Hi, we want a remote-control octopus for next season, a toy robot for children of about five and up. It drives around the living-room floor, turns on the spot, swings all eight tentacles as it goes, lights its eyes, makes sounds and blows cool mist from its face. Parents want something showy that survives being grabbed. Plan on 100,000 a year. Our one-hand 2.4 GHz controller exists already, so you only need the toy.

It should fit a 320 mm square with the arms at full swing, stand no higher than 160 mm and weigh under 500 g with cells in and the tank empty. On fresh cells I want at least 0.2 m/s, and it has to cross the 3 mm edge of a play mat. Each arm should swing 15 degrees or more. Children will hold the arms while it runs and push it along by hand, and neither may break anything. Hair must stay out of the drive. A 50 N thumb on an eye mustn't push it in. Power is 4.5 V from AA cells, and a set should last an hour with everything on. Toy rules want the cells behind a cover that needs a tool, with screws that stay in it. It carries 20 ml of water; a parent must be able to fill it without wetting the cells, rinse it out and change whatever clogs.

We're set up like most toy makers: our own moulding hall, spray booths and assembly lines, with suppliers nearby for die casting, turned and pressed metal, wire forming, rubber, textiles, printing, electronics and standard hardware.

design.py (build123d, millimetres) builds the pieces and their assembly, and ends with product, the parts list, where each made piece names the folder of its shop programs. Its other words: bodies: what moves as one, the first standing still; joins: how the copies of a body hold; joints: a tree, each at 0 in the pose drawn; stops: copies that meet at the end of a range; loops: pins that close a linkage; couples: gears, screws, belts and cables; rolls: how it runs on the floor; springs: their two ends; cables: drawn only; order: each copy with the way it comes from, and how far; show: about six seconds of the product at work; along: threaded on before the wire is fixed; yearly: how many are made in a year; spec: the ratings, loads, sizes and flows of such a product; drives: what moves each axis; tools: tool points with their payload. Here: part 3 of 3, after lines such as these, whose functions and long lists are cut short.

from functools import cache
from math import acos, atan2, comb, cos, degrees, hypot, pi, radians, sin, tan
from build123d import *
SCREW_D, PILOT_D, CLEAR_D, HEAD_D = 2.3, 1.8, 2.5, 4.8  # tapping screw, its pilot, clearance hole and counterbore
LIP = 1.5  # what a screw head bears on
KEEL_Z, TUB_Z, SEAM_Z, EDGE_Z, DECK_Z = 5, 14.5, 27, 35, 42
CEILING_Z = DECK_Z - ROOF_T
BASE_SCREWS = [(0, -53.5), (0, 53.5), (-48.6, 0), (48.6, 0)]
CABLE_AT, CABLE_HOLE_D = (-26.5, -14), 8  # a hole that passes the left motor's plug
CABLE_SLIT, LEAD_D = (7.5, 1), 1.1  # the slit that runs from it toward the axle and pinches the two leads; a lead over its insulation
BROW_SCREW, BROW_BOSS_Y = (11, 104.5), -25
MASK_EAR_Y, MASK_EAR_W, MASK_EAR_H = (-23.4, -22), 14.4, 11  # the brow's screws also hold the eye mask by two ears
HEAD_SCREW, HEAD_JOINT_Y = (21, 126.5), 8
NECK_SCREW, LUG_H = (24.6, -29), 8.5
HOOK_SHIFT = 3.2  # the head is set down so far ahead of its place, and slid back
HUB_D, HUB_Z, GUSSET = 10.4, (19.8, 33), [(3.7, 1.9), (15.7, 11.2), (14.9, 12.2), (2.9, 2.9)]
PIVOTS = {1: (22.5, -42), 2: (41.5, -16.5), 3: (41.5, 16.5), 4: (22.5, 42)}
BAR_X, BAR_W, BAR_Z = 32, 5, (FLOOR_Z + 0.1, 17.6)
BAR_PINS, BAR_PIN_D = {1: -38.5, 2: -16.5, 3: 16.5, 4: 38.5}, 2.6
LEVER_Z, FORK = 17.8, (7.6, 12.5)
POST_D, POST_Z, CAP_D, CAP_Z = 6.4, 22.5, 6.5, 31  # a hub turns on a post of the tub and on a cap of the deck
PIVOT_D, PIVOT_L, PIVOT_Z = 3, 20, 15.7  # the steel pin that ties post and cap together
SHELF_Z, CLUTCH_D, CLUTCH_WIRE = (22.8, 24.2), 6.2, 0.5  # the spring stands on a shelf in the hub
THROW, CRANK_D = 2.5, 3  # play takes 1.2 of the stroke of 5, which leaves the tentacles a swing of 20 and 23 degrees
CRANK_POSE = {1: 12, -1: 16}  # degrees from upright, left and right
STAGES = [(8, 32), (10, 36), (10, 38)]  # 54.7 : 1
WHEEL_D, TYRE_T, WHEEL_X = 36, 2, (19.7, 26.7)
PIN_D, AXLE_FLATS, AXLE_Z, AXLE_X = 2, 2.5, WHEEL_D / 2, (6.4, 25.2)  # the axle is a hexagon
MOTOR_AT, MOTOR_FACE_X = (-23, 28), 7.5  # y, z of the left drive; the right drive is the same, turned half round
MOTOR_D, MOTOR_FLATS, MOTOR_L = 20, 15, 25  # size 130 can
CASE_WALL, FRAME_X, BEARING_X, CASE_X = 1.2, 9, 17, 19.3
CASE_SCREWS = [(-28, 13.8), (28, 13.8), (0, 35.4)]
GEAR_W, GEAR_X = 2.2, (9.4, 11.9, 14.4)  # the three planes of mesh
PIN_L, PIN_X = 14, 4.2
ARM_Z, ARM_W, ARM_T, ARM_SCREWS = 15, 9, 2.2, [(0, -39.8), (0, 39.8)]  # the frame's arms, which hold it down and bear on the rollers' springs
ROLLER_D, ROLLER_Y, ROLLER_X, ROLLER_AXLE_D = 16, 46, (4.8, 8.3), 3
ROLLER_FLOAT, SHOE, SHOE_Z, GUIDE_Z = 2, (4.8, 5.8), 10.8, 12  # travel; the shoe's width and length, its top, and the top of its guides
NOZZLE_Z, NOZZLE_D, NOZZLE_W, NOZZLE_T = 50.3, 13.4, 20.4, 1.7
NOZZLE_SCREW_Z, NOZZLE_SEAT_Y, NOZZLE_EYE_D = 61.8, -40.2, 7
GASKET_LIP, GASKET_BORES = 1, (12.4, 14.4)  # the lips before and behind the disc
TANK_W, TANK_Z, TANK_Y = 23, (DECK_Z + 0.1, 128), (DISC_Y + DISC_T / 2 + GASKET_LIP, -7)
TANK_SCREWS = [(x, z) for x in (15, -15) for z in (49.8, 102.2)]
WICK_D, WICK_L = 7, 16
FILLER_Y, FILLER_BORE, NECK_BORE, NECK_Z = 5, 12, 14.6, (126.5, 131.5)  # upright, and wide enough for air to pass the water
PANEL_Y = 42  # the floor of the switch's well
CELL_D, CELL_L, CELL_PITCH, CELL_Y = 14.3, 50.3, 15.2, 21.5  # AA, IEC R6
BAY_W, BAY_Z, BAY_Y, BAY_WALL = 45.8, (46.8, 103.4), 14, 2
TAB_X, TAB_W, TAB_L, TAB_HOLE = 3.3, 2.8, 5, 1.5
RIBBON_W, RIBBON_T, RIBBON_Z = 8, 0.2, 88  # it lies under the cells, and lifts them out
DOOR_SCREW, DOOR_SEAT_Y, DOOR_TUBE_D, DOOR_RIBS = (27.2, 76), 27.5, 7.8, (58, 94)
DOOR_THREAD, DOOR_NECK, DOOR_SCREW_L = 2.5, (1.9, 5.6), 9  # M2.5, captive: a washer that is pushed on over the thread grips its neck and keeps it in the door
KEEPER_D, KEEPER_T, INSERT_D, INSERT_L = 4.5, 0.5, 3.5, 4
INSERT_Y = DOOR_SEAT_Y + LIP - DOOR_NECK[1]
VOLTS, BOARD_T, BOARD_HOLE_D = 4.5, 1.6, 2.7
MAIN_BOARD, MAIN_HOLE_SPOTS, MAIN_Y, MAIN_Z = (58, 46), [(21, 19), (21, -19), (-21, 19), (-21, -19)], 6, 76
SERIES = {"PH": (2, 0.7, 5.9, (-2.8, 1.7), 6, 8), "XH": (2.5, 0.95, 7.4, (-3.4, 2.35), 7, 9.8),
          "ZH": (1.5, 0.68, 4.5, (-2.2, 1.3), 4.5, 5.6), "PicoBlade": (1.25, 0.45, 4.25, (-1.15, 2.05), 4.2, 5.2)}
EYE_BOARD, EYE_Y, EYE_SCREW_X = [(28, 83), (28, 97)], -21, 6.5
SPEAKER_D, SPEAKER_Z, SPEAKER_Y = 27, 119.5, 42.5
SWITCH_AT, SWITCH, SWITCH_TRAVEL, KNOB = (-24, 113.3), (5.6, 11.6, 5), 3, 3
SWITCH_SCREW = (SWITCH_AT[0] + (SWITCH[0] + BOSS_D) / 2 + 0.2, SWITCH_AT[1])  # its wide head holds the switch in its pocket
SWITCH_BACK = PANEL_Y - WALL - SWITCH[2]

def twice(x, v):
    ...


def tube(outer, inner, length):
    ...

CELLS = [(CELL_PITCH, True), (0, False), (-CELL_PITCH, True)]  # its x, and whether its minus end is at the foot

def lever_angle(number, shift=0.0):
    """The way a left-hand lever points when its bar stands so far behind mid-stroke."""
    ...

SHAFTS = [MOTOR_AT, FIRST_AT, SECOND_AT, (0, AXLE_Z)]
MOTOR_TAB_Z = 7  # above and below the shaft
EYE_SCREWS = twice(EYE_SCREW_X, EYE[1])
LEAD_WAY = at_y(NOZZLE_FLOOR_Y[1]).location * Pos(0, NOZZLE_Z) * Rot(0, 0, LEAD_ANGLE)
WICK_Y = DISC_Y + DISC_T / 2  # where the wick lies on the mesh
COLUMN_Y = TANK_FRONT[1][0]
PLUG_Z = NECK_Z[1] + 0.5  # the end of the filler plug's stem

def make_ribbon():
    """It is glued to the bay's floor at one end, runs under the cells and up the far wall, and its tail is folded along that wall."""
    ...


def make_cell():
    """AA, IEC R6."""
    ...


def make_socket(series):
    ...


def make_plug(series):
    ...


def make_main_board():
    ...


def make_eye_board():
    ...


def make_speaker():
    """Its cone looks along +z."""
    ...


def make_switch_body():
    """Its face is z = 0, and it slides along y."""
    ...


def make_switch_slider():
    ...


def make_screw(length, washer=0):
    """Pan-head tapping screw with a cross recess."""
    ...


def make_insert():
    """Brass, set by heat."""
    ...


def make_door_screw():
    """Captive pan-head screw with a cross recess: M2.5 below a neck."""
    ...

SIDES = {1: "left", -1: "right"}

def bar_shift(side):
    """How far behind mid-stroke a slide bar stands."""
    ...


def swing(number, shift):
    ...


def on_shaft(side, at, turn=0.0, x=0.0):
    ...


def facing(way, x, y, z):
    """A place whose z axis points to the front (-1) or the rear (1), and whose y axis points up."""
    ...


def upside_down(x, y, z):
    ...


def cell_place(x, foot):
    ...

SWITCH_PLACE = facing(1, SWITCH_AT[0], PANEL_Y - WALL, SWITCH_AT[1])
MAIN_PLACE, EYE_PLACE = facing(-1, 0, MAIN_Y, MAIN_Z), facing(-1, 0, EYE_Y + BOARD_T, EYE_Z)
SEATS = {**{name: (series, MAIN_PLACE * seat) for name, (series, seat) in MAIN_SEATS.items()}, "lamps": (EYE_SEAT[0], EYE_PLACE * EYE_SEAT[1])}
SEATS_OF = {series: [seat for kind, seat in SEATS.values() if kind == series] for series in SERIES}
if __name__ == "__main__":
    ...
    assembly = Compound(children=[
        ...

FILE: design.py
        *[cell_place(*cell) * make_cell() for cell in CELLS],  # Cell
        Location() * make_ribbon(),  # Cell ribbon-1
        MAIN_PLACE * make_main_board(),  # Main board-1
        EYE_PLACE * make_eye_board(),  # Eye board-1
        *[seat * make_socket("PH") for seat in SEATS_OF["PH"]],  # Socket
        *[seat * make_plug("PH") for seat in SEATS_OF["PH"]],  # Plug
        *[seat * make_socket("XH") for seat in SEATS_OF["XH"]],  # Supply socket
        *[seat * make_plug("XH") for seat in SEATS_OF["XH"]],  # Supply plug
        *[seat * make_socket("PicoBlade") for seat in SEATS_OF["PicoBlade"]],  # Mist socket
        *[seat * make_plug("PicoBlade") for seat in SEATS_OF["PicoBlade"]],  # Mist plug
        *[seat * make_socket("ZH") for seat in SEATS_OF["ZH"]],  # Signal socket
        *[seat * make_plug("ZH") for seat in SEATS_OF["ZH"]],  # Signal plug
        facing(1, 0, SPEAKER_Y, SPEAKER_Z) * make_speaker(),  # Speaker-1
        SWITCH_PLACE * make_switch_body(),  # Switch body-1
        SWITCH_PLACE * Pos(0, SWITCH_TRAVEL / 2) * make_switch_slider(),  # Switch slider-1
        *[on_shaft(side, at, x=FRAME_X + 1 + LIP) * make_screw(8) for side in SIDES for at in CASE_SCREWS],  # Case screw
        *[Pos(x, y, ARM_Z + ARM_T) * make_screw(9.5) for x, y in ARM_SCREWS],  # Gearbox screw
        *[upside_down(x, y, SEAM_Z - 1 - LIP) * make_screw(8) for x, y in BASE_SCREWS],  # Base screw
        *[upside_down(x, y, CEILING_Z - LIP) * make_screw(9.5) for x, y in twice(*NECK_SCREW)],  # Neck screw
        *[facing(1, x, HEAD_JOINT_Y + 1 + LIP, z) * make_screw(8) for x, z in twice(*HEAD_SCREW)],  # Head screw
        *[facing(1, x, MASK_EAR_Y[1], z) * make_screw(9.5) for x, z in twice(*BROW_SCREW)],  # Brow screw
        *[facing(-1, x, EYE_Y, z) * make_screw(6.5) for x, z in EYE_SCREWS],  # Eye screw
        *[facing(-1, x, TANK_Y[1] - 2, z) * make_screw(9.5) for x, z in TANK_SCREWS],  # Tank screw
        facing(-1, 0, NOZZLE_SEAT_Y, NOZZLE_SCREW_Z) * make_screw(9.5),  # Nozzle screw-1
        *[facing(-1, x, MAIN_Y - BOARD_T, MAIN_Z + z) * make_screw(8) for x, z in MAIN_HOLE_SPOTS],  # Board screw
        *[facing(1, x, DOOR_SEAT_Y + LIP, z) * make_door_screw() for x, z in twice(*DOOR_SCREW)],  # Door screw
        *[facing(-1, x, DOOR_SEAT_Y, z) * tube(KEEPER_D, DOOR_NECK[0] - 0.05, KEEPER_T) for x, z in twice(*DOOR_SCREW)],  # Retaining washer
        *[facing(1, x, INSERT_Y, z) * make_insert() for x, z in twice(*DOOR_SCREW)],  # Door insert
        facing(-1, SWITCH_SCREW[0], SWITCH_BACK, SWITCH_SCREW[1]) * make_screw(6.5, washer=7),  # Switch screw-1
    ])

# ================================================================ the product
WHITE, BLUE, BLACK, NATURAL = "#e6e8e4 plastic", "#435673 plastic", "#202124 plastic", "#f1eee2 plastic"
ACETAL = "acetal (POM)"
RANKS = {1: "front", 2: "second", 3: "third", 4: "rear"}


def made(name, material, finish, **more):
    return {name: {"folder": name.lower().replace(" ", "_"), "material": material, "finish": finish, **more}}


def screws(**lengths):
    return {f"{name} screw": {"bought": f"TAPPING {SCREW_D}x{length}"} for name, length in lengths.items()}


def connector(socket, plug, socket_type, plug_type, amps, grams):
    kinds = {socket: f"{socket_type} socket", plug: f"{plug_type} plug"}
    return {name: {"bought": f"{kind}, 2 poles, {amps} A", "material": "PA6", "finish": NATURAL, "grams": grams} for name, kind in kinds.items()}


def copies(name, count, first=1):
    return [f"{name}-{k}" for k in range(first, first + count)]


def tentacle(side, number):
    return f"{SIDES[side].capitalize()} {RANKS[number]} tentacle"


MOTOR, POWER_SWITCH = "brushed DC motor size 130, 4.5 V 1 W, 8000 rpm, knurled shaft", "slide switch 1P2T 6 V 2 A"
pieces = {
    **made("Tub", "ABS", WHITE), **made("Deck", "ABS", WHITE), **made("Face shell", "ABS", WHITE), **made("Rear shell", "ABS", WHITE), **made("Battery door", "ABS", WHITE),
    **made("Visor", "PC", "#3a3545 clear"), **made("Eye mask", "ABS", BLACK), **made("Brow", "ABS", "#8b8d90 paint"), **made("Nozzle", "ABS", "#63666a plastic"),
    **{name: entry for side in SIDES for number in RANKS for name, entry in made(tentacle(side, number), "PP", BLUE).items()},
    **made("Root lever", ACETAL, BLACK), **made("Slide bar", "PA6", NATURAL), **made("Gear frame", ACETAL, BLACK), **made("Gear cover", ACETAL, BLACK),
    **made("Pinion", ACETAL, NATURAL), **made("First gear", "PA6", NATURAL), **made("Second gear", ACETAL, NATURAL), **made("Output gear", "PA6", NATURAL),
    **made("Axle", "cold-heading steel C10C", "nickel"), **made("Wheel", ACETAL, BLACK), **made("Tyre", "TPE", "black rubber"), **made("Roller", ACETAL, BLACK),
    **made("Roller shoe", "PA6", NATURAL), **made("Roller spring", "spring steel", "steel"),
    **made("Tank", "ABS", NATURAL), **made("Tank cover", "ABS", NATURAL), **made("Gasket", "silicone", "#d8d8d4 rubber"),
    **made("Filler sleeve", "silicone", "#d8d8d4 rubber"), **made("Filler plug", "ABS", WHITE),
    **made("Wick spring", "stainless steel 304", "stainless steel"), **made("Clutch spring", "spring steel", "steel"),
    **made("Terminal contact", "steel DC01", "nickel"), **made("Bridge contact", "steel DC01", "nickel"), **made("Cell spring", "spring steel", "nickel"),
    **made("Main board", "FR4", "green"), **made("Eye board", "FR4", "black"),
    "Motor can": {"bought": MOTOR, "material": "steel", "finish": "zinc steel", "grams": 11},
    "Motor rotor": {"bought": MOTOR, "material": "steel", "finish": "steel", "grams": 6},
    "Gear pin": {"bought": f"ISO2338 {PIN_D}x{PIN_L}"}, "Pivot pin": {"bought": f"ISO2338 {PIVOT_D}x{PIVOT_L}"},
    "Mist disc": {"bought": "piezo mesh atomiser disc 16 mm, 108 kHz 1.2 W", "material": "stainless steel 316", "finish": "stainless steel", "grams": 0.8},
    "Wick": {"bought": f"cotton wick {WICK_D} x {WICK_L}", "material": "felt", "finish": "white felt", "grams": 0.2},
    **connector("Socket", "Plug", "JST B2B-PH-K", "JST PHR-2", 2, 0.1), **connector("Supply socket", "Supply plug", "JST B2B-XH-A", "JST XHP-2", 3, 0.2),
    **connector("Signal socket", "Signal plug", "JST B2B-ZR", "JST ZHR-2", 1, 0.05), **connector("Mist socket", "Mist plug", "Molex PicoBlade 53047-0210", "Molex PicoBlade 51021-0200", 1, 0.04),
    "Cell ribbon": {"bought": f"polyester ribbon {RIBBON_W} x 85", "material": "fabric", "finish": "red fabric", "grams": 0.1, "flexible": True},
    "Cell": {"bought": "CELL AA", "grams": 23},
    "Speaker": {"bought": "speaker 27 mm, 8 ohm 0.5 W", "material": "steel", "finish": "zinc steel", "grams": 5},
    "Switch body": {"bought": POWER_SWITCH, "material": "steel", "finish": "zinc steel", "grams": 0.8},
    "Switch slider": {"bought": POWER_SWITCH, "material": ACETAL, "finish": BLACK, "grams": 0.1},
    **screws(Case=8, Gearbox=9.5, Base=8, Neck=9.5, Head=8, Brow=9.5, Eye=6.5, Tank=9.5, Nozzle=9.5, Board=8),
    "Door screw": {"bought": f"captive pan-head screw M{DOOR_THREAD} x {DOOR_SCREW_L}, cross recess", "material": "steel", "finish": "zinc steel", "grams": 0.5,
                   "threads": [{"male": True, "d": DOOR_THREAD, "pitch": 0.45, "from": [0, 0, -DOOR_NECK[1]], "to": [0, 0, -DOOR_SCREW_L]}]},
    "Retaining washer": {"bought": f"nylon push-on retaining washer for M{DOOR_THREAD}", "material": "PA6", "finish": NATURAL, "grams": 0.01, "flexible": True},
    "Door insert": {"bought": f"INSERT M{DOOR_THREAD}x{INSERT_L}"},
    "Switch screw": {"bought": f"washer-head tapping screw {SCREW_D} x 6.5, head 7", "material": "steel", "finish": "zinc steel", "grams": 0.45,
                     "threads": [{"male": True, "d": SCREW_D, "pitch": -1, "from": [0, 0, 0], "to": [0, 0, -6.5]}]},
}
X, Y, Z = (1, 0, 0), (0, 1, 0), (0, 0, 1)
FRONT, BEHIND, ABOVE, BELOW = (0, -1, 0), Y, Z, (0, 0, -1)


def put(names, way=None, travel=30):
    step = {"put": [names] if isinstance(names, str) else names}
    return {**step, "from": way, "travel": travel} if way else step


def group(name, *steps):
    return {"group": name, "steps": list(steps)}


bodies, joints, stops, loops, couples, drives, springs, gearbox_steps, wheel_steps = {"frame": ["Tub-1"]}, [], [], [], [], [], [], [], []
MAIN_SOCKETS = [*copies("Socket", 2), "Supply socket-1", "Mist socket-1", *copies("Signal socket", 2)]
SPRUNG = dict(zip(("Terminal contact-1", "Bridge contact-2", "Bridge contact-1"), copies("Cell spring", 3)))  # the contacts at the cells' minus ends
joins = [["Tank cover-1", "Tank-1", "weld"], ["Speaker-1", "Rear shell-1", "glue"], ["Cell ribbon-1", "Rear shell-1", "glue"],
         ["Filler sleeve-1", "Tank cover-1", "press"], ["Filler plug-1", "Filler sleeve-1", "press"],
         *([contact, "Rear shell-1", "press"] for contact in copies("Terminal contact", 2) + copies("Bridge contact", 2) + copies("Door insert", 2)),
         *([washer, screw, "press"] for washer, screw in zip(copies("Retaining washer", 2), copies("Door screw", 2))),
         *([spring, contact, "solder"] for contact, spring in SPRUNG.items()),
         *([socket, "Main board-1", "solder"] for socket in MAIN_SOCKETS), ["Signal socket-3", "Eye board-1", "solder"],
         # a plug is held by its contacts and a friction lock, and pulls out by hand
         *([socket.replace("Socket", "Plug").replace("socket", "plug"), socket, "press"] for socket in (*MAIN_SOCKETS, "Signal socket-3"))]

for k, (side, hand) in enumerate(SIDES.items(), 1):
    outward, inward = (side, 0, 0), (-side, 0, 0)
    # the wheel and its gear train
    wheel, bar = f"{hand} wheel", f"{hand} slide bar"
    train = [f"{hand} motor", f"{hand} first gear", f"{hand} second gear", wheel]
    gears = [f"{name}-{k}" for name in ("Pinion", "First gear", "Second gear", "Output gear")]
    bodies |= {train[0]: [f"Motor rotor-{k}", gears[0]], train[1]: [gears[1]], train[2]: [gears[2]], wheel: [f"Axle-{k}", gears[3], f"Wheel-{k}", f"Tyre-{k}"], bar: [f"Slide bar-{k}"]}
    joins += [[gears[0], f"Motor rotor-{k}", "press"], [gears[3], f"Axle-{k}", "press"], [f"Wheel-{k}", f"Axle-{k}", "press"], [f"Tyre-{k}", f"Wheel-{k}", "press"]]
    joints += [{"name": name, "type": "hinge", "on": "frame", "moves": name, "at": [side * GEAR_X[1], side * y, z], "axis": X} for name, (y, z) in zip(train[::-1], SHAFTS[::-1])]
    couples += [{"follows": train[n], "drive": train[n + 1], "ratio": -STAGES[n][1] / STAGES[n][0], "between": gears[n : n + 2]} for n in (2, 1, 0)]
    # 0.6 mN m at 8000 rpm and 2.4 mN m at stall, through 54.7 : 1 at 65 %
    drives.append({"joint": wheel, "by": [f"Motor can-{k}", f"Motor rotor-{k}"], "rated": 0.02, "peak": 0.08, "speed": 870})
    # the crank, the slide bar and its four tentacles
    shift = bar_shift(side)
    joints.append({"name": bar, "type": "slide", "on": "frame", "moves": bar, "at": [side * BAR_X, shift, BAR_Z[0]], "axis": Y, "range": [-THROW - shift, THROW - shift]})
    loops.append({"between": [bar, wheel], "type": "slot", "at": [side * (WHEEL_X[1] + 2), shift, AXLE_Z + THROW * cos(radians(CRANK_POSE[side]))], "axis": X, "along": Z})
    for number, (x, y) in PIVOTS.items():
        name, copy = tentacle(side, number), 4 * (k - 1) + number
        bodies[name.lower()] = [f"{name}-1", f"Root lever-{copy}"]
        springs.append({"copy": f"Clutch spring-{copy}", "from": ["frame", [side * x, y, CAP_Z]], "to": [name.lower(), [side * x, y, SHELF_Z[1]]]})
        ends = sorted(side * (swing(number, end) - swing(number, shift)) for end in (-THROW, THROW))
        joints.append({"name": name.lower(), "type": "hinge", "on": "frame", "moves": name.lower(), "at": [side * x, y, sum(HUB_Z) / 2], "axis": Z, "range": ends})
        fork = radians(lever_angle(number, shift))
        loops.append({"between": [name.lower(), bar], "type": "slot", "at": [side * BAR_X, BAR_PINS[number] + shift, LEVER_Z + 1], "axis": Z, "along": [side * cos(fork), sin(fork), 0]})
    gearbox_steps += [group(train[0], put([f"Motor can-{k}", f"Motor rotor-{k}"]), put(gears[0], outward, 10)), put(f"@{train[0]}", inward, 40),
                      put(copies("Gear pin", 2, 2 * k - 1), outward, 15), put(gears[1], outward, 15), put(gears[2], outward, 15),
                      group(f"{hand} axle", put(gears[3]), put(f"Axle-{k}", outward, 20)), put(f"@{hand} axle", outward, 20)]
    wheel_steps += [put(f"Gear cover-{k}", outward, 20), put(copies("Case screw", 3, 3 * k - 2), outward, 20),
                    group(wheel, put(f"Wheel-{k}"), put(f"Tyre-{k}", inward, 10)), put(f"@{wheel}", outward, 12)]
for k, (end, y) in enumerate((("front", -ROLLER_Y), ("rear", ROLLER_Y)), 1):
    shoe, roller, at = f"{end} shoe", f"{end} roller", [0, y, ROLLER_D / 2]
    bodies |= {shoe: [f"Roller shoe-{k}"], roller: [f"Roller-{k}"]}
    joints += [{"name": shoe, "type": "slide", "on": "frame", "moves": shoe, "at": at, "axis": Z, "range": [0, ROLLER_FLOAT]},
               {"name": roller, "type": "hinge", "on": shoe, "moves": roller, "at": at, "axis": X}]
    springs.append({"copy": f"Roller spring-{k}", "from": ["frame", [0, y, ARM_Z]], "to": [shoe, [0, y, SHOE_Z]]})
    stops += [{"joint": shoe, "at": travel, "between": [f"Roller shoe-{k}", stop]} for travel, stop in ((0, "Tub-1"), (ROLLER_FLOAT, "Gear frame-1"))]
bodies["switch"] = ["Switch slider-1"]
joints.append({"name": "switch", "type": "slide", "on": "frame", "moves": "switch", "at": [SWITCH_AT[0], PANEL_Y, SWITCH_AT[1]], "axis": Z, "range": [-SWITCH_TRAVEL, 0],
               "holds_by": ["Switch slider-1", "Switch body-1"]})

# The rear shell carries all that has a lead or holds water. It stands open on the deck while the motors are plugged in, and the face closes it with nothing to connect.
order = [
    put("Tub-1"), put(copies("Roller", 2), ABOVE), put(copies("Roller shoe", 2), ABOVE), put(copies("Roller spring", 2), ABOVE),
    group("gearbox", put("Gear frame-1"), *gearbox_steps, *wheel_steps), put("@gearbox", ABOVE, 45), put(copies("Gearbox screw", 2), ABOVE),
    put(copies("Slide bar", 2), ABOVE), put(copies("Pivot pin", 8), ABOVE), put(copies("Root lever", 8), ABOVE),
    put([f"{tentacle(side, number)}-1" for side in SIDES for number in RANKS], ABOVE), put(copies("Clutch spring", 8), ABOVE),
    put("Deck-1", ABOVE), put(copies("Base screw", 4), BELOW),  # the motors' plugs pass up through the deck, and their leads are drawn taut into its slits
    group("back",
          put("Rear shell-1"), put(copies("Door insert", 2), BEHIND, 25), put("Cell ribbon-1", BEHIND, 45), put("Terminal contact-2", BEHIND, 45),
          *(step for contact, spring in SPRUNG.items() for step in (group(spring.lower(), put(contact), put(spring, BELOW if contact == "Bridge contact-2" else ABOVE, 8)), put(f"@{spring.lower()}", BEHIND, 45))),
          put("Speaker-1", FRONT, 60), put(["Switch body-1", "Switch slider-1"], FRONT, 60), put("Switch screw-1", FRONT, 60),
          group("main board", put("Main board-1"), put(MAIN_SOCKETS, FRONT, 5)), put("@main board", FRONT), put(copies("Board screw", 4), FRONT), put(["Supply plug-1", "Signal plug-1"], FRONT, 10),
          group("mist unit", put("Tank-1"), put("Tank cover-1", BEHIND, 10), put("Wick spring-1", FRONT, 35), put("Wick-1", FRONT),
                group("disc", put("Gasket-1"), put("Mist disc-1", BEHIND, 5)), put("@disc", FRONT, 10),
                group("eyes", put("Eye board-1"), put("Signal socket-3", BEHIND, 5), put("Signal plug-3", BEHIND, 6)), put("@eyes", FRONT), put(copies("Eye screw", 2), FRONT, 20)),
          put("@mist unit", FRONT, 40), put(copies("Tank screw", 4), FRONT, 40), put(["Mist plug-1", "Signal plug-2"], FRONT, 10)),
    {**put("@back"), "path": [[0, -HOOK_SHIFT, 0], [0, 0, 30]]}, put(copies("Plug", 2), FRONT, 10),
    group("face", put("Face shell-1"), put("Brow-1", FRONT), put("Visor-1", BEHIND, 70), put("Eye mask-1", BEHIND, 70), put(copies("Brow screw", 2), BEHIND, 60)),
    {**put("@face"), "path": [[0, -35, 0], [0, 0, 110]]}, put(copies("Neck screw", 2), BELOW, 45), put(copies("Head screw", 2), BEHIND, 55),
    put("Nozzle-1", FRONT, 15), put("Nozzle screw-1", FRONT, 15), put("Filler sleeve-1", ABOVE, 25), put("Filler plug-1", ABOVE, 15),
    put(copies("Cell", 3), BEHIND, 45),
    group("door", put("Battery door-1"), put(copies("Door screw", 2), BEHIND, 20), put(copies("Retaining washer", 2), FRONT, 10)), put("@door", BEHIND),
]


def wire(colour, *points, d=LEAD_D):
    """A stranded lead through so many points: 0.14 mm2, or 0.05 for the thin ones of the mist disc."""
    points = [Vector(point) for point in points]
    ways = [(after - at).normalized() + (at - before).normalized() for before, at, after in zip(points, points[1:], points[2:])]
    ways = [points[1] - points[0], *ways, points[-1] - points[-2]]
    return {"d": d, "finish": f"{colour} plastic", "through": [["frame", tuple(point), tuple(way.normalized())] for point, way in zip(points, ways)]}


def out_of(name, pole):
    """The first two points of a lead that leaves a plug."""
    series, seat = SEATS[name]
    pitch, *_, top = SERIES[series]
    return [(seat * Pos((pole - 1.5) * pitch, -0.01, height)).position for height in (top - 1.2, top + 0.5)]


def slack(x, y, z, radius, angles):
    """A service loop about an axis along x, from one x to another. Its angles count from the top toward the front."""
    steps = len(angles) - 1
    return [(x[0] + (x[1] - x[0]) * k / steps, y - radius * sin(radians(a)), z + radius * cos(radians(a))) for k, a in enumerate(angles)]


def to_motor(side, pole):
    """In a bow that lets the plug be drawn, then through the deck's slit, over the guard of the other drive's wheel, and on to a tab."""
    (x, hole_y), (y, z), apart = CABLE_AT, MOTOR_AT, 2 * pole - 3
    tab_x, slit_y = MOTOR_FACE_X - MOTOR_L - 3.8, hole_y + CABLE_SLIT[0] - (2.5 - pole) * (LEAD_D + 0.1)
    above = [(-25, -9.5 - apart, 62.5 + 0.7 * apart), (-26 + 0.6 * apart, -11 - apart, 56), (x + 0.7 * apart, -6 + side * slit_y / 3, 49 - 1.2 * apart), (x, side * slit_y, DECK_Z + 1.5)]
    below = [(x, slit_y, CEILING_Z), (x + 0.8, slit_y - 3, 37.4 - 0.5 * apart)]
    below += [(-25, y + 6, 35.6), (tab_x, y, z + MOTOR_TAB_Z)] if pole == 1 else [(-26, y + 5, 33), (-25, y, z), (-23.5, y - 1, z - 4.5), (tab_x, y, z - MOTOR_TAB_Z)]
    return [(side * x, y, z) for x, y, z in above] + [(side * x, side * y, z) for x, y, z in below]


PLUS_TAB, MINUS_TAB = ((side * (CELL_PITCH + TAB_X), BAY_Y - TAB_L + 1.5, z) for side, z in ((-1, BAY_Z[1]), (1, BAY_Z[0])))
SWITCH_PINS = [(SWITCH_AT[0], SWITCH_BACK - 2.8, SWITCH_AT[1] + dz) for dz in (0, 3)]
# Rails: 4.5 V from three AA cells, through the switch, a MOSFET against reversed cells and a polyfuse that holds 1.1 A, 0.9 A at work; XH plug. 3.3 V, 30 mA from a regulator, for receiver and controller.
# Left and right motor: a bridge of four MOSFETs each, 0.24 A at work; PH plugs. Stalled, a motor takes 0.7 A and trips a polyfuse of its own, which holds 0.3 A and trips at 0.6. The switch cuts them, and they stop when the radio does.
# Mist disc: a MOSFET and a tapped coil give it 80 V from peak to peak at 108 kHz, 0.25 A; PicoBlade plug. The controller reads that current on a shunt, and stops when the disc runs dry or is unplugged.
# Speaker: MOSFET, 0.1 A. Eye lamps: transistor, 30 mA. Both have ZH plugs and a series resistor.
cables = [
    wire("red", PLUS_TAB, (-20.5, 10.5, 107), (-22, 17, 111), (-23.5, 27, 113.3), SWITCH_PINS[0]),
    wire("red", *out_of("supply", 1), (27, -10, 73), (32, -6, 78), (32.5, 2, 90), (27, 10, 106), (12, 20, 110), (-12, 22, 113), (-22, 27, 116.3), SWITCH_PINS[1]),
    wire("black", *out_of("supply", 2), (27, -11.5, 75), (31.5, -6, 70), (31.5, 3, 63), (29, 9, 54), (23, 10.4, 48), MINUS_TAB),
]
for pole, colour in ((1, "red"), (2, "black")):
    apart = 2 * pole - 3  # the two leads of a pair lie side by side
    cables += [wire(colour, *out_of(f"{hand} motor", pole), *to_motor(side, pole)) for side, hand in SIDES.items()]
    cables += [
        wire("yellow", *out_of("speaker", pole), (apart - 26, -6 + 0.5 * apart, 88), (apart - 27, -3, 97), (apart - 23, 3, 108), (1.5 * apart - 14, 17, 108.5), (3 * apart - 2, 26, 108),
             (3 * apart, 33, 109), (3 * apart, SPEAKER_Y - 3.6, SPEAKER_Z - 10)),
        wire(colour, *out_of("eyes", pole), (25 - apart, -6.5, 87), (25 - apart, -5, 96), (20.5, -3.5, 99.5 - apart), (17 + 0.75 * apart, -8, 89.5), *out_of("lamps", pole)[::-1]),
        # the loop lets the disc come out of the face when the wick is changed
        wire(colour, *out_of("mist disc", pole), *slack((-24, -17), -17, 73, 7 - 0.5 * apart, range(200, -221, -70)), (-15, -28, 64 + pole),
             *((LEAD_WAY * Pos(out, -0.4 * apart, ahead)).position for out, ahead in ((14, 0), (10.5, 0.35), (7.5, 0.35), (5.9, 0.3), (4.8, 0.3 - GASKET_LIP))), d=0.6),
    ]

product = {
    "name": "Remote control mist octopus",
    "yearly": 100000,
    "pieces": pieces, "bodies": bodies, "joins": joins, "joints": joints, "stops": stops, "loops": loops, "couples": couples, "drives": drives, "springs": springs, "order": order, "cables": cables,
    "tools": [{"on": "Tank-1", "at": [0, COLUMN_Y + 3, sum(TANK_Z) / 2 - 5], "payload_kg": 0.02}],  # the water is all that it carries
    "rolls": {"along": FRONT, "wheels": [["left wheel", "Tyre-1"], ["right wheel", "Tyre-2"], ["front roller", "Roller-1"], ["rear roller", "Roller-2"]], "driven_by": "left wheel"},
    "show": [{"light": True, "seconds": 0.6}, {"move": {"left wheel": 720, "right wheel": 720}, "seconds": 2.8, "steady": True},
             {"move": {"left wheel": 0, "right wheel": 0}, "seconds": 2.4, "steady": True}, {"move": {"switch": -SWITCH_TRAVEL}, "light": False, "seconds": 0.4}],
    "spec": {"size": [None, None, 145], "volts": VOLTS, "run_hours": 1,
             "grams": 410,
             "flows": [{"of": "water", "bar": 0, "in": [0, FILLER_Y, PLUG_Z - 3], "out": [0, WICK_Y + WICK_L + 3, NOZZLE_Z], "bore": 2}]},
}
